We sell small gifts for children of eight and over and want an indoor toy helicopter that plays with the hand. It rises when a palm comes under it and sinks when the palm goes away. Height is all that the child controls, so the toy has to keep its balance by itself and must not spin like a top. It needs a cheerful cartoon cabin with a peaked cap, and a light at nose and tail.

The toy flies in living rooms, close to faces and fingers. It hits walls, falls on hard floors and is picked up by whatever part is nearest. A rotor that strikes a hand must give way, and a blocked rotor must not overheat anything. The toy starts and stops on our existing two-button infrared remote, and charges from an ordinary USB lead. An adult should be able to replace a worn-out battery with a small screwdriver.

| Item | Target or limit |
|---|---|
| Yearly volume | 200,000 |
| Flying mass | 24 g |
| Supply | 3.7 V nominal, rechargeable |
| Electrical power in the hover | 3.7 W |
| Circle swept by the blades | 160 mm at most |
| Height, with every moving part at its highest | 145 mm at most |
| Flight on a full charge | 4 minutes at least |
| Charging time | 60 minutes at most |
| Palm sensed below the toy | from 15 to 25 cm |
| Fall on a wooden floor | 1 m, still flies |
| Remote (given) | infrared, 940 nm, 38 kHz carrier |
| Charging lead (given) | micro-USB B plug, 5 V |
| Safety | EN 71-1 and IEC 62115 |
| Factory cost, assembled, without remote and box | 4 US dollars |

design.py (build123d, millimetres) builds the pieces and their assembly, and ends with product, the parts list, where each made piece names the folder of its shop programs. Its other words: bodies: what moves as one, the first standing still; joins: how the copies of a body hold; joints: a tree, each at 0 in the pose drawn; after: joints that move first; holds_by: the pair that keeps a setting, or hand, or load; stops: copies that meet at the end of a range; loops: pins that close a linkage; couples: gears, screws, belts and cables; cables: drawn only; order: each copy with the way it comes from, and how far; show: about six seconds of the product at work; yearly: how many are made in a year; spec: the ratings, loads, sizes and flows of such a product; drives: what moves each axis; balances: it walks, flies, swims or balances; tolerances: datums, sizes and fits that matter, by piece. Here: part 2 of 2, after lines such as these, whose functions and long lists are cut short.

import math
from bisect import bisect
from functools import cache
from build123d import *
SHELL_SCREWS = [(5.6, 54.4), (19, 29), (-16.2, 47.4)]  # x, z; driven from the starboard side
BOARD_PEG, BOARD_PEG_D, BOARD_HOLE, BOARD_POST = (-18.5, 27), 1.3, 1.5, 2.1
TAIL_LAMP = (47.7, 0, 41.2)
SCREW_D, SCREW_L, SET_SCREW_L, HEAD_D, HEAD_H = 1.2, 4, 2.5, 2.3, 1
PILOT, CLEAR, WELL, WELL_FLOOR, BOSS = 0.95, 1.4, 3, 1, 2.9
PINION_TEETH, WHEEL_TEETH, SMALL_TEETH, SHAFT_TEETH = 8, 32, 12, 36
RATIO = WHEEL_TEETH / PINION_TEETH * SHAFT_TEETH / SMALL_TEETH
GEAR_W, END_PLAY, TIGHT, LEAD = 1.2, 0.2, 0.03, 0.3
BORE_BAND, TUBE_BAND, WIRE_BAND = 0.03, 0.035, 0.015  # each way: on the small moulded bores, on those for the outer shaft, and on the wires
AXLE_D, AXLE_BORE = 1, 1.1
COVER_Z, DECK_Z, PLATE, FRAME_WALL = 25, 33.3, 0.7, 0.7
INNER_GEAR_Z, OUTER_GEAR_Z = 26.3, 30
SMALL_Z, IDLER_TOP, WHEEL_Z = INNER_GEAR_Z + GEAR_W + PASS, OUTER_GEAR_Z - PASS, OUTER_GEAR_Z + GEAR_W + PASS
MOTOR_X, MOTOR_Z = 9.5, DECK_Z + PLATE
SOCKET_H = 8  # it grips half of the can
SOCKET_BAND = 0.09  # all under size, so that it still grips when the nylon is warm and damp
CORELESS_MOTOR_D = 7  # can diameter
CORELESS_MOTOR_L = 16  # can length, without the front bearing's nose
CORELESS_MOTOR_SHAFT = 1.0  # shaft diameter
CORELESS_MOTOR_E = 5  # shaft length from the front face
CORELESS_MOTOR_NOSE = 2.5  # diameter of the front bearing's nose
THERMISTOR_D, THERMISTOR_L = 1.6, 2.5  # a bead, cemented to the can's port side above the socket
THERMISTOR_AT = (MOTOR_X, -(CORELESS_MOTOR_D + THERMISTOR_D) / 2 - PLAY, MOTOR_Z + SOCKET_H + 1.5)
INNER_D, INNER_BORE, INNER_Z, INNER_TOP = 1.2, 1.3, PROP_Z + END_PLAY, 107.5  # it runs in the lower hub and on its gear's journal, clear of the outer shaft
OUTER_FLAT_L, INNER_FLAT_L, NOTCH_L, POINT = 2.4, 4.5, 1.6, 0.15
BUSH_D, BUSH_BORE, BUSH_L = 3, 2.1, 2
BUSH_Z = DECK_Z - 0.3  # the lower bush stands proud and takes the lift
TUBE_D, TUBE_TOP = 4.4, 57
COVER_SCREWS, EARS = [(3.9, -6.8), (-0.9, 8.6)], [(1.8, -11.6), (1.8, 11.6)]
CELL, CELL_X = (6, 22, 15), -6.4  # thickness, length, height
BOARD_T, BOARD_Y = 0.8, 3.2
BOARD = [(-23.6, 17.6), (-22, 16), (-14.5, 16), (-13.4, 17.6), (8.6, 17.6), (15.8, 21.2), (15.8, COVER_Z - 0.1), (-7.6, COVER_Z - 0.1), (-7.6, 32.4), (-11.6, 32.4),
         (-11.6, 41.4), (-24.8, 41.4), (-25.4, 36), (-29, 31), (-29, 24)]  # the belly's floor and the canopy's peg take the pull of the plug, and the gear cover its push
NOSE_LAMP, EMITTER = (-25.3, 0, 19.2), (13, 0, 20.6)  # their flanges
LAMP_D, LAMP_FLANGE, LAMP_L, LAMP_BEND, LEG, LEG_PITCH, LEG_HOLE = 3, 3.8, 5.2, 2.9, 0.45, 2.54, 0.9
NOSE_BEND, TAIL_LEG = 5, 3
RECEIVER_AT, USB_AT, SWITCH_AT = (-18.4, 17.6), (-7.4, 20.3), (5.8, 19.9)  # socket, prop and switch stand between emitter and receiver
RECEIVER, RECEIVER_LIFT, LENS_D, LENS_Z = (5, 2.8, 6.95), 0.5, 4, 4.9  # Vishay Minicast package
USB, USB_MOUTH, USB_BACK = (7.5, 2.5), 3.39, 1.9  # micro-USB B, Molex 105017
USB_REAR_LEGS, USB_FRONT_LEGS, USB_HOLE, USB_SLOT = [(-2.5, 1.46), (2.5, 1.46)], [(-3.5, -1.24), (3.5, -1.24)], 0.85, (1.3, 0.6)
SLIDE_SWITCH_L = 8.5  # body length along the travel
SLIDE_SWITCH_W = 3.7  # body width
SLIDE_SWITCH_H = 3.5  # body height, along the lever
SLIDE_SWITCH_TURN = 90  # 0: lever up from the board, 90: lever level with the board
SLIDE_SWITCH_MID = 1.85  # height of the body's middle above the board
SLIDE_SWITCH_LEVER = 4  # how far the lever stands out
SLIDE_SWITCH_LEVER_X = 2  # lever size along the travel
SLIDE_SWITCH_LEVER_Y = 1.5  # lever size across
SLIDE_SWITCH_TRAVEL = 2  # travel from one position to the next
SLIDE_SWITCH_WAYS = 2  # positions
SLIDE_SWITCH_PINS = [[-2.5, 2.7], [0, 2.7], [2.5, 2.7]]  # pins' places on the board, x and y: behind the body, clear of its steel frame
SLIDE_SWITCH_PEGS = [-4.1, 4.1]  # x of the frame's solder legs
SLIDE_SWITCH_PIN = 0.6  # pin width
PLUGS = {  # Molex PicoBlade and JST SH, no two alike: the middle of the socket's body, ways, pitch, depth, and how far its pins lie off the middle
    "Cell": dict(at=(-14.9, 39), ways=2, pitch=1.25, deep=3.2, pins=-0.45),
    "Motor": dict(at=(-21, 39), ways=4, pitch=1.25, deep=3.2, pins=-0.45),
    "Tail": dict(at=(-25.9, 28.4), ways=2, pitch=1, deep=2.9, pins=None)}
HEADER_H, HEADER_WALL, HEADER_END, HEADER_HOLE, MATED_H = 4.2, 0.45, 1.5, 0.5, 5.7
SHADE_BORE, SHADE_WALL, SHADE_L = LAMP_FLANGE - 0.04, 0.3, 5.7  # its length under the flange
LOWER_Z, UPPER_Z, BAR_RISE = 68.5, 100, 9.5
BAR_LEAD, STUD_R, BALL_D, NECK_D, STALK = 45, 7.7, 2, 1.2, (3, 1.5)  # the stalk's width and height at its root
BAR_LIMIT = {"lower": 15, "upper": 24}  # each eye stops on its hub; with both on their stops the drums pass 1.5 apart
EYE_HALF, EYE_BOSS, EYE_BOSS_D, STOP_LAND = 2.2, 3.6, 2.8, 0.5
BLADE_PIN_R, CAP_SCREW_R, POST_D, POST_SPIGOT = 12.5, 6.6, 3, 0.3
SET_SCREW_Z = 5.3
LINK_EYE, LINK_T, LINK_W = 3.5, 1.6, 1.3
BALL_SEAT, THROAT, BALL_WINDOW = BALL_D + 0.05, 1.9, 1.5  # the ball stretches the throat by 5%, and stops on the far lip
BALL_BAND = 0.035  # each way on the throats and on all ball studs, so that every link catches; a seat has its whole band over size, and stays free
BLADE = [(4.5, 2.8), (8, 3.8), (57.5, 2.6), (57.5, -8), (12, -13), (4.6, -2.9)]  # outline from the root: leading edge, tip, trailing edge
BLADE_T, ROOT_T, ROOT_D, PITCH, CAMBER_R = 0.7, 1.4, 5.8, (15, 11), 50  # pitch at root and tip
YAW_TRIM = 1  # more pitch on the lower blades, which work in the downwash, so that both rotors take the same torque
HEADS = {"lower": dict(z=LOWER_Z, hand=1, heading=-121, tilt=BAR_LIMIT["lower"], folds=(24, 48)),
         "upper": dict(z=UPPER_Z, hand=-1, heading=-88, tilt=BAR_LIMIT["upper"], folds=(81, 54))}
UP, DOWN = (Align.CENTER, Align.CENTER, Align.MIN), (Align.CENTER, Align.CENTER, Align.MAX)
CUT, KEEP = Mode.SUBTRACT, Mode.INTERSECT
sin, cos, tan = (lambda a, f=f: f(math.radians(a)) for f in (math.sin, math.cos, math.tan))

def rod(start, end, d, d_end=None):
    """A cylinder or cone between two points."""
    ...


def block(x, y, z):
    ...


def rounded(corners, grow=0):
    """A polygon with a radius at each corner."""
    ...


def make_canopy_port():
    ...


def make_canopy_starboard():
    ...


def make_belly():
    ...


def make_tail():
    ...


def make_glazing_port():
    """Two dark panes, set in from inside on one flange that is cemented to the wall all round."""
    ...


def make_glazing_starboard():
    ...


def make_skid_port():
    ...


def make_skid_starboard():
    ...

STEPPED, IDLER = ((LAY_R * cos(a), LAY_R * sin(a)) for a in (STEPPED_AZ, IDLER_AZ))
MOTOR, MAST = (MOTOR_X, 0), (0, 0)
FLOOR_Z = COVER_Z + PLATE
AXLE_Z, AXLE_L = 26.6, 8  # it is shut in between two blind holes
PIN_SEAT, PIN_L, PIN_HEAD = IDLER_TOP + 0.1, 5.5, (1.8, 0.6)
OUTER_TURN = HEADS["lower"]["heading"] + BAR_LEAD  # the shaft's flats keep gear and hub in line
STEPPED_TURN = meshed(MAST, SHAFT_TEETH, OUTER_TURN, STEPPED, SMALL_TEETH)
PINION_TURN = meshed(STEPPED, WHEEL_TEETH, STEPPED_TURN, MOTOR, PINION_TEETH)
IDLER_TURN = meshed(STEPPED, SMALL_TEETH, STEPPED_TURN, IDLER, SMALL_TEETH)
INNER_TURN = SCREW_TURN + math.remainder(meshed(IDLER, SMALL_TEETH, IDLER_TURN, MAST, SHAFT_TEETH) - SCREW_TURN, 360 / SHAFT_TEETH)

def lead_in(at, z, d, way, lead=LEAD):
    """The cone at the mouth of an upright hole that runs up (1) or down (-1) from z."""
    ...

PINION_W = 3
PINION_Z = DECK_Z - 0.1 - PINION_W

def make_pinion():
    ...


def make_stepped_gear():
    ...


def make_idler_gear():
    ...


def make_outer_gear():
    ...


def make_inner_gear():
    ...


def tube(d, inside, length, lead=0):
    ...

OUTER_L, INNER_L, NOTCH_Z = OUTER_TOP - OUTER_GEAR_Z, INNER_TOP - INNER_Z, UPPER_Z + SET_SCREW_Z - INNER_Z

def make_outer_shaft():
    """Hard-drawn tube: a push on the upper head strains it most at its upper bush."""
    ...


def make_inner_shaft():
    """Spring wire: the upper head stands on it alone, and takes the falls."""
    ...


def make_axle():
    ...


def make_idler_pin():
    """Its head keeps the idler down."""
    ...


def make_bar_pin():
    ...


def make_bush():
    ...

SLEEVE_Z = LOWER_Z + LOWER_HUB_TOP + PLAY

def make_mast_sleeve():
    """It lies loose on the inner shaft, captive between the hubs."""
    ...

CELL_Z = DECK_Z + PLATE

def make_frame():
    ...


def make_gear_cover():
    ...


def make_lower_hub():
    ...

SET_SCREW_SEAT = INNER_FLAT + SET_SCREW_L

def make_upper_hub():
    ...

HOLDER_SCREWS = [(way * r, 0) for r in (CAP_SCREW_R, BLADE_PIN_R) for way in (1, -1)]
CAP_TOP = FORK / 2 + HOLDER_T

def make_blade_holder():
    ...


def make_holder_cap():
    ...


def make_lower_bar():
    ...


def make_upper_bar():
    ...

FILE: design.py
@cache
def make_link():
    """Its eyes lie on x; each takes its ball through the throat on the -z face."""
    with BuildPart() as link:
        add(rod((0, 0, 0), (BAR_RISE, 0, 0), LINK_W))
        with Locations((0, 0), (BAR_RISE, 0)):
            Sphere(LINK_EYE / 2, rotation=(0, 0, 90))
            Sphere(BALL_SEAT / 2, mode=CUT)
            Cylinder(THROAT / 2, LINK_T, align=DOWN, mode=CUT)
            Cylinder(BALL_WINDOW / 2, LINK_T, align=UP, mode=CUT)
        Box(4 * BAR_RISE, 2 * LINK_EYE, LINK_T, mode=KEEP)
        add([lead_in((x, 0), -LINK_T / 2, THROAT, 1, 0.25) for x in (0, BAR_RISE)], mode=CUT)
    return link.part


def blade_section(x, hand, below=None):
    """The cambered section at x, wider than the blade; flat and thick at the root. With below: all that lies under its middle."""
    t = min(max((x - 3) / 8, 0), 1)
    grown = t * t * (3 - 2 * t)
    thick = ROOT_T - 0.2 + (BLADE_T - ROOT_T + 0.2) * grown
    slope = tan(YAW_TRIM * (hand > 0) + PITCH[0] + (PITCH[1] - PITCH[0]) * x / BLADE[2][0])
    line = lambda up: [Vector(x, hand * y, grown * (y * slope - y * y / 2 / CAMBER_R) + up * math.hypot(1, grown * (slope - y / CAMBER_R))) for y in (-15, -4.5, 6)]
    top, under = (line(0), line(-below)) if below else (line(thick / 2), line(-thick / 2))
    return Wire([Edge.make_spline(top, parameters=[0, 1, 2]), Edge.make_line(top[2], under[2]), Edge.make_spline(under[::-1], parameters=[0, 1, 2]), Edge.make_line(under[0], top[0])])


def blade(hand):
    with BuildPart() as wing:
        add(Solid.make_loft([blade_section(x, hand) for x in range(0, 61, 3)]))
        corners = [(1.8, 1.9, 0.1), *((x, y, r) for (x, y), r in zip(BLADE, (3, 6, 1.5, 1.5, 1.5, 2))), (1.8, -1.9, 0.1)]
        extrude(rounded([(x, hand * y, r) for x, y, r in corners]), 10, dir=(0, 0, 1), both=True, mode=KEEP)
        Cylinder(ROOT_D / 2, ROOT_T)
        Hole(POST_D / 2 + 0.1)
    return wing.part


@cache
def make_lower_blade():
    return blade(1)


@cache
def make_upper_blade():
    return blade(-1)


# ---------------------------------------------------------------- Board and bought parts
def legs_of(lamp, bend=LAMP_BEND):
    return [(lamp[0] + way * LEG_PITCH / 2, lamp[2] + bend) for way in (-1, 1)]


def row(count, pitch, y=0):
    return [((k - (count - 1) / 2) * pitch, y) for k in range(count)]


def moved(at, spots):
    return [(at[0] + x, at[1] + y) for x, y in spots]


NOSE_PINS, EMITTER_PINS, RECEIVER_PINS = legs_of(NOSE_LAMP, NOSE_BEND), legs_of(EMITTER), moved(RECEIVER_AT, row(3, LEG_PITCH))
SWITCH_PINS, SWITCH_LEGS = moved(SWITCH_AT, SLIDE_SWITCH_PINS), moved(SWITCH_AT, [(x, 0) for x in SLIDE_SWITCH_PEGS])
HEADER_PINS = {name: moved(plug["at"], row(plug["ways"], plug["pitch"], plug["pins"])) for name, plug in PLUGS.items() if plug["pins"]}


@cache
def make_board():
    with BuildPart() as board:
        with BuildSketch() as outline:
            Polygon(*BOARD, align=None)
            fillet(outline.vertices(), 1)
            for d, spots in ((BOARD_HOLE, [BOARD_PEG]), (LEG_HOLE, NOSE_PINS + EMITTER_PINS + RECEIVER_PINS + SWITCH_PINS + SWITCH_LEGS),
                             (USB_HOLE, moved(USB_AT, USB_REAR_LEGS)), (HEADER_HOLE, HEADER_PINS["Cell"] + HEADER_PINS["Motor"])):
                with Locations(*spots):
                    Circle(d / 2, mode=CUT)
            with Locations(*moved(USB_AT, USB_FRONT_LEGS)):
                SlotOverall(*USB_SLOT, rotation=90, mode=CUT)
        extrude(amount=BOARD_T)
    return board.part


def bullet(bend, bent=True):
    """A 3 mm lamp, looking down; its flange rests on z = 0."""
    with BuildPart() as lamp:
        Cylinder(LAMP_D / 2, LAMP_L - 1, align=DOWN)
        fillet(lamp.edges().sort_by(Axis.Z)[0], LAMP_D / 2 - 0.05)
        Cylinder(LAMP_FLANGE / 2, 1, align=UP)
        for x, z in legs_of((0, 0, 0), bend):
            add(block((x - LEG / 2, x + LEG / 2), (-LEG / 2, LEG / 2), (0.9, z + LEG / 2)))
            if bent:
                add(block((x - LEG / 2, x + LEG / 2), (0, BOARD_Y + 0.7), (z - LEG / 2, z + LEG / 2)))
    return lamp.part


def make_nose_lamp():
    return bullet(NOSE_BEND)


def make_tail_lamp():
    return bullet(TAIL_LEG, bent=False)


def make_emitter():
    return bullet(LAMP_BEND)


def make_emitter_shade():
    """A black sleeve over the emitter, its top pinched shut hot round the legs: light leaves only at its mouth, below the belly."""
    with BuildPart() as shade:
        with Locations((0, 0, -SHADE_L)):
            Cylinder(SHADE_BORE / 2 + SHADE_WALL, SHADE_L + 1 + SHADE_WALL, align=UP)
            Cylinder(SHADE_BORE / 2, SHADE_L + 1, align=UP, mode=CUT)
        with BuildSketch(Plane.XY.offset(1)):
            SlotOverall(SHADE_BORE + SHADE_WALL, LEG + 2 * SHADE_WALL)
        extrude(amount=0.8)
        with Locations(*row(2, LEG_PITCH)):
            Box(LEG, LEG, 4, mode=CUT)
    return shade.part


def make_receiver():
    """It stands on its legs on z = 0 and looks toward -y."""
    with BuildPart() as receiver:
        with Locations((0, 0, RECEIVER_LIFT)):
            Box(*RECEIVER, align=UP)
        with Locations(Location((0, -RECEIVER[1] / 2, LENS_Z), (90, 0, 0))):
            Sphere(LENS_D / 2, arc_size1=0, align=UP)
        with Locations(*row(3, LEG_PITCH - 0.3)):
            Box(1, 0.3, 2 * RECEIVER_LIFT, align=UP)  # the legs' shoulders rest on the board
        with Locations(*row(3, LEG_PITCH)):
            Box(LEG, 0.3, BOARD_T + 0.7, align=DOWN)
    return receiver.part


def make_usb_socket():
    """Micro-USB B: mouth 6.9 x 1.85, toward -y; four legs of its shell go through the board."""
    with BuildPart() as socket:
        with BuildSketch(Plane.XZ.offset(-USB_BACK)):
            with Locations((0, USB[1] / 2)):
                RectangleRounded(*USB, 0.5)
        extrude(amount=USB_BACK + USB_MOUTH)
        with Locations(*USB_REAR_LEGS):
            Box(0.3, 0.6, 2)
        with Locations(*USB_FRONT_LEGS):
            Box(0.3, 0.9, 2)
        with BuildSketch(Plane.XZ.offset(USB_MOUTH)):
            with Locations((0, USB[1] / 2)):
                RectangleRounded(6.9, 1.85, 0.3)
            with Locations((0, 0.95)):
                Rectangle(5, 0.6, mode=CUT)  # tongue
        extrude(amount=-3.5, mode=CUT)
    return socket.part


def plug_nose(ways, pitch, deep, tight=0, **_):
    """The section that enters the socket; the rib on one side keys it, and its ends grip."""
    long, thick = (ways - 1) * pitch + 2 * (HEADER_END - HEADER_WALL) + tight, deep - 2 * HEADER_WALL
    with BuildSketch(Plane.XY.offset(1)) as nose:
        Rectangle(long, thick)
        with Locations((0, deep / 4)):
            Rectangle(0.8, deep / 2)
    return nose.sketch.face()


def header(plug):
    """An upright socket on z = 0, with pins through the board or tabs on it."""
    with BuildPart() as socket:
        Box((plug["ways"] - 1) * plug["pitch"] + 2 * HEADER_END, plug["deep"], HEADER_H, align=UP)
        extrude(plug_nose(**plug), HEADER_H, dir=(0, 0, 1), mode=CUT)
        if plug["pins"]:
            with Locations(*row(plug["ways"], plug["pitch"], plug["pins"])):
                Box(0.32, 0.32, BOARD_T + 0.7, align=DOWN)
        else:
            with Locations(*row(plug["ways"], plug["pitch"], -plug["deep"] / 2)):
                Box(0.2, 1.4, 0.2, align=UP)
    return socket.part


def housing(plug):
    """The plug on its leads, as it sits in its socket, with a lip to grip."""
    with BuildPart() as body:
        extrude(plug_nose(**plug, tight=TIGHT), MATED_H - 1, dir=(0, 0, 1))
        with Locations((0, 0, MATED_H)):
            Box((plug["ways"] - 1) * plug["pitch"] + 2 * HEADER_END, plug["deep"], 0.7, align=DOWN)
    return body.part


def make_cell_socket():
    return header(PLUGS["Cell"])


def make_motor_socket():
    return header(PLUGS["Motor"])


def make_tail_socket():
    return header(PLUGS["Tail"])


def make_cell_plug():
    return housing(PLUGS["Cell"])


def make_motor_plug():
    return housing(PLUGS["Motor"])


def make_tail_plug():
    return housing(PLUGS["Tail"])


def make_slide_switch_body():
    run = SLIDE_SWITCH_TRAVEL * (SLIDE_SWITCH_WAYS - 1)
    with BuildPart() as body:
        with Locations(Location((0, 0, SLIDE_SWITCH_MID), (SLIDE_SWITCH_TURN, 0, 0))):
            Box(SLIDE_SWITCH_L - 0.4, SLIDE_SWITCH_W - 0.4, SLIDE_SWITCH_H)  # base
            with Locations((0, 0, 0.4)):
                Box(SLIDE_SWITCH_L, SLIDE_SWITCH_W, SLIDE_SWITCH_H - 0.8)  # steel frame folded round it
            with Locations((0, 0, SLIDE_SWITCH_H / 2)):
                Box(SLIDE_SWITCH_LEVER_X + run + 0.2, SLIDE_SWITCH_LEVER_Y + 0.2, 2, mode=Mode.SUBTRACT)
        for x, y in SLIDE_SWITCH_PINS:  # out of the base, then down
            wide = (x - SLIDE_SWITCH_PIN / 2, x + SLIDE_SWITCH_PIN / 2)
            add([block(wide, (1, y), (SLIDE_SWITCH_MID - 0.2, SLIDE_SWITCH_MID + 0.2)), block(wide, (y - 0.2, y + 0.2), (-BOARD_T - 0.7, SLIDE_SWITCH_MID + 0.2))])
        with Locations(*[(x, 0) for x in SLIDE_SWITCH_PEGS]):
            Box(0.3, 0.7, 2 * (BOARD_T + 0.7))
    return body.part


def make_slide_switch_lever():
    with BuildPart() as lever:  # drawn at the -x end of its travel
        with Locations(Location((-SLIDE_SWITCH_TRAVEL * (SLIDE_SWITCH_WAYS - 1) / 2, 0, SLIDE_SWITCH_MID), (SLIDE_SWITCH_TURN, 0, 0))):
            with Locations((0, 0, SLIDE_SWITCH_H / 2 - 0.95)):
                Box(SLIDE_SWITCH_LEVER_X, SLIDE_SWITCH_LEVER_Y, SLIDE_SWITCH_LEVER + 0.95, align=(Align.CENTER, Align.CENTER, Align.MIN))
    return lever.part


def make_coreless_motor_can():
    with BuildPart() as can:
        with Locations((0, 0, -CORELESS_MOTOR_L / 2)):
            Cylinder(CORELESS_MOTOR_D / 2, CORELESS_MOTOR_L)
        fillet(can.edges().group_by(Axis.Z)[-1], 0.4)  # drawn can: rounded at the front, rolled over the plastic cap at the rear
        with Locations((0, 0, 0.2)):
            Cylinder(CORELESS_MOTOR_NOSE / 2, 0.6)
        with Locations((0, 0, -CORELESS_MOTOR_L)):
            Cylinder(CORELESS_MOTOR_D / 2 - 0.5, 0.8, mode=Mode.SUBTRACT)  # the rear cap lies 0.4 inside the rim
        with PolarLocations(CORELESS_MOTOR_D * 0.3, 3, 90):
            Hole(0.35, 0.6)  # vent dimples
        with Locations((0, 0, 0.5)):
            Hole(CORELESS_MOTOR_SHAFT / 2 + 0.03, CORELESS_MOTOR_L - 1.5)
    return can.part


def make_coreless_motor_shaft():
    with BuildPart() as shaft:
        with Locations((0, 0, CORELESS_MOTOR_E)):
            Cylinder(CORELESS_MOTOR_SHAFT / 2, CORELESS_MOTOR_E + CORELESS_MOTOR_L - 3, align=(Align.CENTER, Align.CENTER, Align.MAX))
        chamfer(shaft.edges().group_by(Axis.Z)[-1], 0.1)
    return shaft.part


def make_thermistor():
    return tube(THERMISTOR_D, 0, THERMISTOR_L, POINT)


def make_cell():
    with BuildPart() as cell:
        Box(*CELL, align=UP)
        fillet(cell.edges().filter_by(Axis.Y), 1.8)
        fillet(cell.faces().filter_by(Axis.Y).edges(), 0.6)
    return cell.part


def screw(length):
    with BuildPart() as piece:
        Cylinder(HEAD_D / 2, HEAD_H, align=UP)
        fillet(piece.edges().sort_by(Axis.Z)[-1], 0.45)
        Cylinder(SCREW_D / 2, length - 0.96, align=DOWN)
        with Locations((0, 0, 0.96 - length)):
            Cone(0.1, SCREW_D / 2, 0.96, align=DOWN)
        with Locations((0, 0, HEAD_H)):
            for size in ((1.3, 0.3), (0.3, 1.3)):
                Box(*size, 0.5, align=DOWN, mode=CUT)  # cross recess
    return piece.part


# ---------------------------------------------------------------- Places
MOTOR_PLACE = Location((*MOTOR, MOTOR_Z), (180, 0, 0))
BOARD_AT = Location((0, BOARD_Y, 0), (90, 0, 0))
SWITCH_PLACE, USB_PLACE, RECEIVER_PLACE = (BOARD_AT * Pos(*at, BOARD_T) for at in (SWITCH_AT, USB_AT, RECEIVER_AT))
PLUG_PLACE = {name: BOARD_AT * Pos(*plug["at"], BOARD_T) for name, plug in PLUGS.items()}


def feathering(tilt):
    """How far the links turn the holder about its span."""
    return math.degrees(math.asin(sin(tilt) * sin(BAR_LEAD)))


def head_places(z, hand, heading, tilt, folds):
    """Where the pieces of one rotor head lie."""
    span = Pos(0, 0, z) * Rot(0, 0, heading)
    holder = span * Rot(hand * feathering(tilt), 0, 0)
    bar = span * Pos(0, 0, BAR_RISE) * Rot(0, 0, hand * BAR_LEAD) * Rot(0, -tilt, 0)
    tops = [(bar * Rot(0, 0, hand * (90 - BAR_LEAD)) * Pos(way * STUD_R, 0, 0)).position for way in (1, -1)]
    feet = [(holder * Pos(0, way * hand * STUD_R, 0)).position for way in (1, -1)]
    links = []
    for top, foot in zip(tops, feet):
        down, out = (foot - top).normalized(), Vector(top.X + foot.X, top.Y + foot.Y, 0).normalized()
        links.append(Plane(top, x_dir=down, z_dir=out - down * out.dot(down)).location)
    blades = [holder * Rot(0, 0, turn) * Pos(BLADE_PIN_R, 0, 0) * Rot(0, 0, fold) for turn, fold in zip((0, 180), folds)]
    screws = [holder * Pos(x, y, CAP_TOP) for x, y in HOLDER_SCREWS]
    pins = [bar * Location((0, way * EYE_BOSS, 0), (-way * 90, 0, 0)) for way in (1, -1)]
    return dict(hub=span * Rot(0, 0, hand * BAR_LEAD), holder=holder, bar=bar, pins=pins, links=links, feet=feet, blades=blades, screws=screws)


LOWER, UPPER = (head_places(**pose) for pose in HEADS.values())
SET_SCREW_AT = UPPER["hub"] * Location((0, SET_SCREW_SEAT, SET_SCREW_Z), (-90, 0, 0))

if __name__ == "__main__":
    long_screw, holder, cap, link, bush, bar_pin = screw(SCREW_L), make_blade_holder(), make_holder_cap(), make_link(), make_bush(), make_bar_pin()
    assembly = Compound(children=[
        Location() * make_belly(),  # Belly-1
        Location() * make_canopy_port(),  # Canopy port-1
        Location() * make_canopy_starboard(),  # Canopy starboard-1
        Location() * make_tail(),  # Tail-1
        Location() * make_glazing_port(),  # Glazing port-1
        Location() * make_glazing_starboard(),  # Glazing starboard-1
        Location() * make_skid_port(),  # Skid port-1
        Location() * make_skid_starboard(),  # Skid starboard-1
        *[Location((x, WELL_FLOOR, z), (-90, 0, 0)) * long_screw for x, z in SHELL_SCREWS],  # Shell screw
        Location() * make_frame(),  # Frame-1
        Location() * make_gear_cover(),  # Gear cover-1
        *[Pos(*at, DECK_Z + PLATE) * long_screw for at in COVER_SCREWS],  # Cover screw
        *[Pos(*at, FLOOR_Z) * long_screw for at in EARS],  # Drive screw
        *[Pos(0, 0, z) * bush for z in (BUSH_Z, TUBE_TOP - BUSH_L)],  # Bush
        Pos(*STEPPED, AXLE_Z) * make_axle(),  # Axle-1
        Pos(*IDLER, PIN_SEAT) * make_idler_pin(),  # Idler pin-1
        MOTOR_PLACE * make_coreless_motor_can(),  # Motor-1
        MOTOR_PLACE * make_coreless_motor_shaft(),  # Motor shaft-1
        Pos(THERMISTOR_AT) * make_thermistor(),  # Thermistor-1
        Location((*MOTOR, PINION_Z), (0, 0, PINION_TURN)) * make_pinion(),  # Pinion-1
        Location((*STEPPED, SMALL_Z), (0, 0, STEPPED_TURN)) * make_stepped_gear(),  # Stepped gear-1
        Location((*IDLER, INNER_GEAR_Z), (0, 0, IDLER_TURN)) * make_idler_gear(),  # Idler gear-1
        Location((0, 0, OUTER_GEAR_Z), (0, 0, OUTER_TURN)) * make_outer_gear(),  # Outer gear-1
        Location((0, 0, INNER_GEAR_Z), (0, 0, INNER_TURN)) * make_inner_gear(),  # Inner gear-1
        Location((0, 0, OUTER_GEAR_Z), (0, 0, OUTER_TURN)) * make_outer_shaft(),  # Outer shaft-1
        Location((0, 0, INNER_Z), (0, 0, INNER_TURN)) * make_inner_shaft(),  # Inner shaft-1
        Pos(CELL_X, 0, CELL_Z) * make_cell(),  # Cell-1
        BOARD_AT * make_board(),  # Board-1
        SWITCH_PLACE * make_slide_switch_body(),  # Switch-1
        SWITCH_PLACE * make_slide_switch_lever(),  # Switch lever-1
        USB_PLACE * make_usb_socket(),  # USB socket-1
        Pos(NOSE_LAMP) * make_nose_lamp(),  # Nose lamp-1
        Pos(TAIL_LAMP) * make_tail_lamp(),  # Tail lamp-1
        RECEIVER_PLACE * make_receiver(),  # Infrared receiver-1
        Pos(EMITTER) * make_emitter(),  # Infrared emitter-1
        Pos(EMITTER) * make_emitter_shade(),  # Emitter shade-1
        PLUG_PLACE["Cell"] * make_cell_socket(),  # Cell socket-1
        PLUG_PLACE["Cell"] * make_cell_plug(),  # Cell plug-1
        PLUG_PLACE["Motor"] * make_motor_socket(),  # Motor socket-1
        PLUG_PLACE["Motor"] * make_motor_plug(),  # Motor plug-1
        PLUG_PLACE["Tail"] * make_tail_socket(),  # Tail socket-1
        PLUG_PLACE["Tail"] * make_tail_plug(),  # Tail plug-1
        LOWER["hub"] * make_lower_hub(),  # Lower hub-1
        UPPER["hub"] * make_upper_hub(),  # Upper hub-1
        SET_SCREW_AT * screw(SET_SCREW_L),  # Hub screw-1
        Pos(0, 0, SLEEVE_Z) * make_mast_sleeve(),  # Mast sleeve-1
        *[head["holder"] * holder for head in (LOWER, UPPER)],  # Blade holder
        *[head["holder"] * cap for head in (LOWER, UPPER)],  # Holder cap
        *[place * long_screw for place in LOWER["screws"] + UPPER["screws"]],  # Holder screw
        LOWER["bar"] * make_lower_bar(),  # Lower bar-1
        UPPER["bar"] * make_upper_bar(),  # Upper bar-1
        *[place * bar_pin for place in LOWER["pins"] + UPPER["pins"]],  # Bar pin
        *[place * link for place in LOWER["links"] + UPPER["links"]],  # Link
        *[place * make_lower_blade() for place in LOWER["blades"]],  # Lower blade
        *[place * make_upper_blade() for place in UPPER["blades"]],  # Upper blade
    ])


# ---------------------------------------------------------------- Product
def spot(place, *at):
    return list((place * Pos(*at)).position)


def way(place, *direction):
    return list((place * Pos(*direction)).position - place.position)


def made(name, material, finish, **more):
    return {name: {"folder": name.lower().replace(" ", "_"), "material": material, "finish": finish, **more}}


def held(band, *at):
    """The tolerance of the bore or shank at a point."""
    return held_at(([-band, band], at))


def held_at(*features):
    """Several of them, each by its limits and its point."""
    return {"features": [{"at": list(at), "size": limits} for limits, at in features]}


def put(copies, source=None, travel=None):
    return {"put": copies.split(", "), **({"from": list(source), "travel": travel} if source else {})}


ABOVE, BELOW, PORT, STARBOARD, AHEAD = (0, 0, 1), (0, 0, -1), (0, -1, 0), (0, 1, 0), (-1, 0, 0)
FOLD_LIMIT, GEAR_YIELD = (-109, 118), 0.8
RED, WHITE, BLACK = "#d0141c plastic", "#f2f0f6 plastic", "#17171c plastic"
MOTOR_NAME = "coreless motor 7 x 16, shaft 1, 3.7 V, 0.8 ohm, 60000 rpm unloaded"
SWITCH_NAME = "slide switch SPDT, 8.5 x 3.7, 2 mm travel, lever 4, right angle, rear pins, frame legs"
LEVEL = {f"{name} bar": -pose["tilt"] for name, pose in HEADS.items()}


def head_entries(k, name, places):
    """Bodies, joints, loops, stops and order of assembly of one rotor head."""
    pose, title = HEADS[name], name.capitalize()
    holder, cap, hub, bar = f"Blade holder-{k + 1}", f"Holder cap-{k + 1}", f"{title} hub-1", f"{title} bar-1"
    screws, links, blades = [f"Holder screw-{4 * k + n}" for n in (1, 2, 3, 4)], [f"Link-{2 * k + n}" for n in (1, 2)], [f"{title} blade-{n}" for n in (1, 2)]
    pins = [f"Bar pin-{2 * k + n}" for n in (1, 2)]
    swing = [-BAR_LIMIT[name] - pose["tilt"], BAR_LIMIT[name] - pose["tilt"]]
    bodies = {f"{name} holder": [holder, cap, *screws], f"{name} bar": [bar, *pins]}
    joints = [
        {"name": f"{name} bar", "type": "hinge", "on": f"{name} rotor", "moves": f"{name} bar", "at": spot(places["bar"]), "axis": way(places["bar"], 0, -1, 0), "range": swing, "holds_by": "load"},
        {"name": f"{name} holder", "type": "turn-slide", "on": f"{name} rotor", "moves": f"{name} holder", "at": spot(places["holder"]), "axis": [0, 0, 1], "about": way(places["holder"], pose["hand"], 0, 0)}]
    loops, stops = [], [{"joint": f"{name} bar", "at": end, "between": [bar, hub]} for end in swing]
    for n in (0, 1):
        link, wing = f"{name} link {n + 1}", f"{name} blade {n + 1}"
        folds = sorted(pose["hand"] * end - pose["folds"][n] for end in FOLD_LIMIT)
        bodies |= {link: [links[n]], wing: [blades[n]]}
        joints += [
            {"name": link, "type": "ball", "on": f"{name} bar", "moves": link, "at": spot(places["links"][n]), "axis": way(places["links"][n], 1, 0, 0)},
            {"name": wing, "type": "hinge", "on": f"{name} holder", "moves": wing, "at": spot(places["blades"][n]), "axis": way(places["holder"], 0, 0, 1), "range": folds, "holds_by": "load", "after": {f"{name} bar": -pose["tilt"]}}]
        loops.append({"between": [link, f"{name} holder"], "type": "ball", "at": list(places["feet"][n]), "axis": way(places["links"][n], 0, 0, 1)})
        stops += [{"joint": wing, "at": end, "between": [blades[n], holder]} for end in folds]
    up = Vector(way(places["holder"], 0, 0, 1))
    steps = [
        put(hub),
        {**put(holder, BELOW, 8), "turn": {"at": spot(places["holder"]), "axis": way(places["holder"], pose["hand"], 0, 0), "angle": -feathering(pose["tilt"])}},
        put(", ".join(blades), up, 3),
        {"put": [cap], "path": [list(up * 0.6), [-up.X * 1.25, -up.Y * 1.25, 1], [0, 0, 14]]},
        put(", ".join(screws), up, 6),
        put(bar, ABOVE, 8),
        *(put(pins[n], way(places["pins"][n], 0, 0, 1), 4) for n in (0, 1))]
    snaps = [put(links[n], way(places["links"][n], 0, 0, 1), 4) for n in (0, 1)]
    return dict(bodies=bodies, joints=joints, loops=loops, stops=stops, steps=steps, snaps=snaps)


HEAD_ENTRIES = [head_entries(0, "lower", LOWER), head_entries(1, "upper", UPPER)]
SPREAD = {f"{name} blade {n + 1}": -pose["folds"][n] for name, pose in HEADS.items() for n in (0, 1)}


def upright(name, at):
    return {"name": name, "type": "hinge", "on": "airframe", "moves": name, "at": [*at, DECK_Z], "axis": [0, 0, 1]}


def lead(d, colour, *stations):
    """A wire that lies in the cabin, by its points and directions."""
    return {"d": d, "finish": f"{colour} plastic", "through": [["airframe", list(at), list(heading)] for at, heading in stations]}


def plug_end(name, k):
    """Where a lead enters the back of its plug."""
    plug = PLUGS[name]
    return spot(PLUG_PLACE[name], *row(plug["ways"], plug["pitch"])[k], MATED_H)


def cell_lead(colour, k, z):
    """Out of the cell's port end and round to its plug."""
    (x, y, plug_z), end = plug_end("Cell", k), -CELL[1] / 2
    return lead(0.8, colour, ((CELL_X + 1, end, z), PORT), (((CELL_X + 1 + x) / 2, end - 3.2, z - 0.4), AHEAD), ((x, end + 1.5, (z + plug_z) / 2), (0, 1, -0.3)), ((x, y, plug_z), STARBOARD))


def motor_plug_run(k, lane):
    """Over the cell and down to the motor's plug."""
    (x, y, z), top, side = plug_end("Motor", k), MOTOR_Z + CORELESS_MOTOR_L, -5.6 - lane
    return [((4.5, side, top + 0.6), AHEAD), ((CELL_X - 2, side, top + 0.2), AHEAD),
            ((-13, side - 0.6, 45), (-0.6, -0.1, -1)), ((x + 2.6, side - 2, z + 2), (-1, 0, -0.6)), ((x, y, z), STARBOARD)]


def motor_lead(colour, k, lane):
    """Out of the motor's rear cap, over the cell and down to its plug."""
    top, root = MOTOR_Z + CORELESS_MOTOR_L, MOTOR_X - 0.8 + 1.6 * lane
    return lead(0.6, colour, ((root, 0.4, top - 0.4), ABOVE), ((root, -2, top + 1.7 - 0.1 * lane), PORT), *motor_plug_run(k, lane))


def thermistor_lead(colour, k, lane):
    """Out of the bead on the can, and beside the motor's leads to the same plug."""
    x, y, z = THERMISTOR_AT
    return lead(0.4, colour, ((x + 0.8 * (lane - 2.5), y, z + THERMISTOR_L), (0, -0.5, 1)), *motor_plug_run(k, lane))


def tail_lead(colour, k, leg, y):
    """From a leg of the tail lamp along the boom, and past the gearbox to its plug."""
    (x, end, z), side = plug_end("Tail", k), -10 + y
    return lead(0.4, colour, ((leg[0], math.copysign(LEG / 2, y), leg[1] - 0.4), (-1, y / 2, 0)), ((42, y, 43.4), (-1, 0, -0.1)), ((22, y, 40), (-1, 0, -0.3)),
                ((15, side + 4, 35), (-1, -1, -0.7)), ((6, side, 31.5), AHEAD), ((-18, side, 31.5), AHEAD), ((x + 1, side + 3, z + 1), (-0.5, 1, -0.4)), ((x, end, z), STARBOARD))


TAIL_LEGS = legs_of(TAIL_LAMP, bend=TAIL_LEG)

product = {
    "name": "Infrared induction toy helicopter",
    "yearly": 200000,
    "balances": True,
    "pieces": {
        **made("Belly", "ABS", WHITE), **made("Canopy port", "ABS", RED), **made("Canopy starboard", "ABS", RED), **made("Tail", "ABS", WHITE),
        **made("Glazing port", "ABS", BLACK), **made("Glazing starboard", "ABS", BLACK), **made("Skid port", "PA6", WHITE), **made("Skid starboard", "PA6", WHITE),
        **made("Frame", "PA6", BLACK), **made("Gear cover", "PA6", BLACK),
        **made("Pinion", "PA6", WHITE), **made("Stepped gear", "acetal (POM)", WHITE), **made("Idler gear", "PA6", WHITE),
        **made("Outer gear", "PA6", WHITE), **made("Inner gear", "acetal (POM)", WHITE),
        **made("Outer shaft", "stainless steel 304", "stainless steel"), **made("Inner shaft", "spring steel", "steel"),
        **made("Axle", "stainless steel 304", "stainless steel"), **made("Idler pin", "stainless steel 304", "stainless steel"), **made("Bush", "brass C260", "brass"),
        **made("Mast sleeve", "PA6", BLACK), **made("Emitter shade", "PVC", BLACK, set=True), **made("Bar pin", "cold-heading steel C10C", "blackened steel"),
        **made("Lower hub", "PA6", BLACK), **made("Upper hub", "PA6", BLACK), **made("Blade holder", "ABS", BLACK), **made("Holder cap", "ABS", BLACK),

        **made("Lower bar", "PA6", BLACK), **made("Upper bar", "PA6", BLACK), **made("Link", "acetal (POM)", BLACK),
        **made("Lower blade", "PP", WHITE), **made("Upper blade", "PP", WHITE), **made("Board", "FR4", "green"),
        **{name: {"bought": "TAPPING 1.2x4"} for name in ("Shell screw", "Cover screw", "Drive screw", "Holder screw")},
        "Hub screw": {"bought": "TAPPING 1.2x2.5"},
        "Motor": {"bought": MOTOR_NAME, "material": "steel, nickel plated", "finish": "nickel", "grams": 2.35},
        "Motor shaft": {"bought": MOTOR_NAME, "material": "stainless steel", "finish": "steel", "grams": 0.15},
        "Thermistor": {"bought": "NTC thermistor, 10 kohm, epoxy bead 1.6 mm, insulated leads", "material": "epoxy", "finish": "black plastic", "grams": 0.03},
        "Cell": {"bought": "lithium polymer pouch cell 601522, 3.7 V, 75 mAh, 20 C, with protection board", "material": "foil pouch, lithium polymer", "finish": "silver foil", "grams": 2.3},
        "Switch": {"bought": SWITCH_NAME, "material": "zinc steel", "finish": "zinc steel", "grams": 0.24},
        "Switch lever": {"bought": SWITCH_NAME, "material": "pom", "finish": "black plastic", "grams": 0.04},
        "USB socket": {"bought": "micro-USB B socket, Molex 105017, right angle, 5 V 1.8 A", "material": "steel, tin plated", "finish": "nickel", "grams": 0.2},
        "Nose lamp": {"bought": "LED lamp 3 mm, clear, red, 2 V 20 mA", "material": "epoxy", "finish": "clear", "grams": 0.08},
        "Tail lamp": {"bought": "LED lamp 3 mm, clear, red, 2 V 20 mA", "material": "epoxy", "finish": "clear", "grams": 0.07},
        "Infrared emitter": {"bought": "infrared LED 3 mm, 940 nm, 1.3 V 50 mA", "material": "epoxy", "finish": "clear", "grams": 0.08},
        "Infrared receiver": {"bought": "infrared receiver TSOP38238, Minicast, 38 kHz, 2.5 to 5.5 V", "material": "epoxy", "finish": "black plastic", "grams": 0.25},
        **{f"{name} {half}": {"bought": f"{series} {half}, {PLUGS[name]['ways']}-way, {PLUGS[name]['pitch']} mm pitch, {amps} A", "material": "nylon, tinned contacts", "finish": "white plastic", "grams": grams}
           for name, series, amps, grams in (("Cell", "Molex PicoBlade", 2, 0.045), ("Motor", "Molex PicoBlade", 2, 0.065), ("Tail", "JST SH", 1, 0.035)) for half in ("socket", "plug")}},
    "bodies": {
        "airframe": ["Belly-1"], "switch": ["Switch lever-1"], "motor": ["Motor shaft-1", "Pinion-1"], "stepped gear": ["Stepped gear-1"], "idler": ["Idler gear-1"],
        "lower rotor": ["Outer shaft-1", "Outer gear-1", "Lower hub-1"],
        "upper rotor": ["Inner shaft-1", "Inner gear-1", "Mast sleeve-1", "Upper hub-1", "Hub screw-1"],
        **HEAD_ENTRIES[0]["bodies"], **HEAD_ENTRIES[1]["bodies"]},
    "joins": [
        *([part, "Belly-1", "glue"] for part in ("Skid port-1", "Skid starboard-1")),
        ["Glazing port-1", "Canopy port-1", "glue"], ["Glazing starboard-1", "Canopy starboard-1", "glue"],
        ["Tail-1", "Canopy starboard-1", "glue"], ["Tail lamp-1", "Tail-1", "glue"], ["Thermistor-1", "Motor-1", "glue"],
        ["Cell-1", "Frame-1", "glue"],  # adhesive tape that peels, so that the cell comes out
        *([part, "Frame-1", "press"] for part in ("Motor-1", "Bush-1", "Bush-2")), ["Idler pin-1", "Gear cover-1", "press"],
        # Each link snaps on its holder's ball in the same way, which stands under loops
        *([f"Link-{2 * k + n}", bar, "snap"] for k, bar in enumerate(("Lower bar-1", "Upper bar-1")) for n in (1, 2)),
        *([f"Bar pin-{2 * k + n}", bar, "press"] for k, bar in enumerate(("Lower bar-1", "Upper bar-1")) for n in (1, 2)),
        *([f"{name} plug-1", f"{name} socket-1", "press"] for name in PLUGS),
        ["Emitter shade-1", "Infrared emitter-1", "press"],
        ["Pinion-1", "Motor shaft-1", "press"],
        *([part, "Outer shaft-1", "press"] for part in ("Outer gear-1", "Lower hub-1")),
        ["Inner gear-1", "Inner shaft-1", "press"],
        *([part, "Board-1", "solder"] for part in ("Switch-1", "USB socket-1", "Nose lamp-1", "Infrared emitter-1", "Infrared receiver-1", *(f"{name} socket-1" for name in PLUGS)))],
    "tolerances": {
        "Pinion": held(BORE_BAND, 0, 0, PINION_W / 2), "Inner gear": held(BORE_BAND, 0, 0, GEAR_W), "Outer gear": held(TUBE_BAND, 0, 0, GEAR_W),
        "Lower hub": held(TUBE_BAND, 0, 0, 0), "Gear cover": held(BORE_BAND, *IDLER, COVER_Z),
        "Inner shaft": held(WIRE_BAND, -INNER_D / 2, 0, INNER_L / 2), "Idler pin": held(WIRE_BAND, AXLE_D / 2, 0, -PIN_L / 2),
        "Frame": held_at(([-SOCKET_BAND, 0], (*MOTOR, MOTOR_Z + SOCKET_H / 2))),
        "Link": held_at(*(([-BALL_BAND, BALL_BAND], (x, THROAT / 2, -LINK_T / 4)) for x in (0, BAR_RISE)))},
    "joints": [
        # The blades are unfolded by hand before a flight; the bars may lie at any tilt
        {**upright("lower rotor", MAST), "after": SPREAD}, upright("upper rotor", MAST), upright("stepped gear", STEPPED), upright("idler", IDLER), upright("motor", MOTOR),
        {"name": "switch", "type": "slide", "on": "airframe", "moves": "switch", "at": spot(SWITCH_PLACE, 0, 0, SLIDE_SWITCH_MID), "axis": [1, 0, 0], "range": [0, SLIDE_SWITCH_TRAVEL], "holds_by": ["Switch-1", "Switch lever-1"]},
        *(joint for head in HEAD_ENTRIES for joint in head["joints"])],
    "loops": [loop for head in HEAD_ENTRIES for loop in head["loops"]],
    "stops": [*({"joint": "switch", "at": end, "between": ["Switch lever-1", "Switch-1"]} for end in (0, SLIDE_SWITCH_TRAVEL)), *(stop for head in HEAD_ENTRIES for stop in head["stops"])],
    "couples": [
        {"follows": "stepped gear", "drive": "lower rotor", "ratio": -SHAFT_TEETH / SMALL_TEETH, "between": ["Stepped gear-1", "Outer gear-1"]},
        {"follows": "motor", "drive": "stepped gear", "ratio": -WHEEL_TEETH / PINION_TEETH, "between": ["Pinion-1", "Stepped gear-1"]},
        {"follows": "idler", "drive": "stepped gear", "ratio": -1, "between": ["Idler gear-1", "Stepped gear-1"]},
        {"follows": "upper rotor", "drive": "idler", "ratio": -SMALL_TEETH / SHAFT_TEETH, "between": ["Inner gear-1", "Idler gear-1"]}],
    # The motor is rated 0.5 mNm at 40,000 rpm and gives 0.75 at the board's current limit; the greased gears pass about 80% of it, half to each rotor.
    # The hover takes about 3,150 rpm and 4.2 mNm at the rotors, and 0.9 A at the motor, or 1.1 A in a climb; a full cell lifts 1.3 times the weight.
    "drives": [{"joint": "lower rotor", "by": ["Motor-1", "Motor shaft-1"], "rated": 0.0005 * RATIO * GEAR_YIELD, "peak": 0.00075 * RATIO * GEAR_YIELD, "speed": 40000 * 6 / RATIO}],
    # VBUS, 5 V 0.1 A, from the USB socket: the charger U2.
    # BAT, 3.7 V, 0.9 A in the hover and 1.1 A in a climb, from the cell by its pair and plug on J2: the motor by its pair and plug on J3, driven by Q1 (5.7 A).
    # The controller reads the motor's current on the shunt R8, ramps the start under 1.4 A, and cuts the motor after 0.2 s at that limit (a blocked rotor).
    # It also reads the thermistor on the motor's can, by a pair in the same plug on J3: if the can is too hot, the toy sinks and lands, and only then the motor stops.
    # VCC, 3.7 V 40 mA, from BAT through the switch, which cuts the drive: the controller U1, the receiver, the emitter and the nose lamp, all on the board,
    # and the tail lamp by its pair and plug on J4. The motor waits for the remote's start button, and stops on its command. There is no brake, encoder or fan.
    "cables": [
        cell_lead("red", 0, 40.5), cell_lead("black", 1, 42.5), motor_lead("red", 3, 0), motor_lead("black", 2, 1),
        thermistor_lead("white", 1, 2), thermistor_lead("white", 0, 3),
        tail_lead("red", 1, TAIL_LEGS[0], 0.7), tail_lead("black", 0, TAIL_LEGS[1], -0.7)],
    "order": [
        put("Belly-1"), put("Skid port-1, Skid starboard-1", BELOW, 6),
        {"group": "emitter", "steps": [put("Infrared emitter-1"), put("Emitter shade-1", BELOW, 8)]},
        {"group": "board", "steps": [
            put("Board-1"), put("USB socket-1, Cell socket-1, Motor socket-1, Tail socket-1", PORT, 4), put("Switch-1, Switch lever-1", PORT, 4),
            put("Nose lamp-1, Infrared receiver-1", PORT, 4), put("@emitter", PORT, 4)]},
        put("@board", ABOVE, 20),
        {"group": "motor", "steps": [put("Motor-1, Motor shaft-1"), put("Pinion-1", BELOW, 5), put("Thermistor-1", PORT, 5)]},
        {"group": "outer shaft", "steps": [put("Outer shaft-1"), put("Outer gear-1", BELOW, 5)]},
        {"group": "inner shaft", "steps": [put("Inner shaft-1"), put("Inner gear-1", BELOW, 7)]},
        {"group": "cover", "steps": [put("Gear cover-1"), put("Idler gear-1", ABOVE, 9), put("Idler pin-1", ABOVE, 11)]},
        {"group": "lower head", "steps": HEAD_ENTRIES[0]["steps"]},
        {"group": "drive", "steps": [
            put("Frame-1"), put("Bush-1", BELOW, 4), put("Bush-2", ABOVE, 4), put("Axle-1", BELOW, 5), put("@motor", ABOVE, 28),
            put("Stepped gear-1", BELOW, 10), put("@outer shaft", BELOW, 50),
            put("@lower head", ABOVE, 12),  # pressed on while an anvil reaches the foot of the outer shaft
            put("@inner shaft", BELOW, 85), put("@cover", BELOW, 10), put("Cover screw-1, Cover screw-2", ABOVE, 8), put("Cell-1", PORT, 20)]},
        put("@drive", ABOVE, 20), put("Drive screw-1, Drive screw-2", ABOVE, 12),
        {"group": "port half", "steps": [put("Canopy port-1"), put("Glazing port-1", STARBOARD, 20)]},
        {"group": "starboard half", "steps": [put("Canopy starboard-1"), put("Glazing starboard-1", PORT, 20)]},
        {"group": "tail", "steps": [put("Tail-1"), put("Tail lamp-1", ABOVE, 9)]},
        put("@starboard half", STARBOARD, 25), put("@tail", PORT, 12), put("Cell plug-1, Motor plug-1, Tail plug-1", PORT, 6), put("@port half", PORT, 25),
        put("Shell screw-1, Shell screw-2, Shell screw-3", STARBOARD, 18),
        *HEAD_ENTRIES[0]["snaps"], put("Mast sleeve-1", ABOVE, 28),
        {"group": "upper head", "steps": HEAD_ENTRIES[1]["steps"] + HEAD_ENTRIES[1]["snaps"]},
        put("@upper head", ABOVE, 25), put("Hub screw-1", way(SET_SCREW_AT, 0, 0, 1), 3)],
    "show": [
        {"move": {"switch": SLIDE_SWITCH_TRAVEL}, "seconds": 0.4}, {"light": True, "seconds": 0.2},
        {"move": SPREAD, "seconds": 0.8}, {"move": {"lower rotor": 360, **LEVEL}, "seconds": 1.4},
        {"move": {"lower rotor": 1080}, "seconds": 1.6, "steady": True},
        {"move": {"lower rotor": 1440, **{joint: level + 10 for joint, level in LEVEL.items()}}, "seconds": 0.8, "steady": True},
        {"move": {"lower rotor": 1800, **LEVEL}, "seconds": 0.8, "steady": True}],
    "spec": {"grams": 24, "volts": 3.7, "watts": 3.7},
}
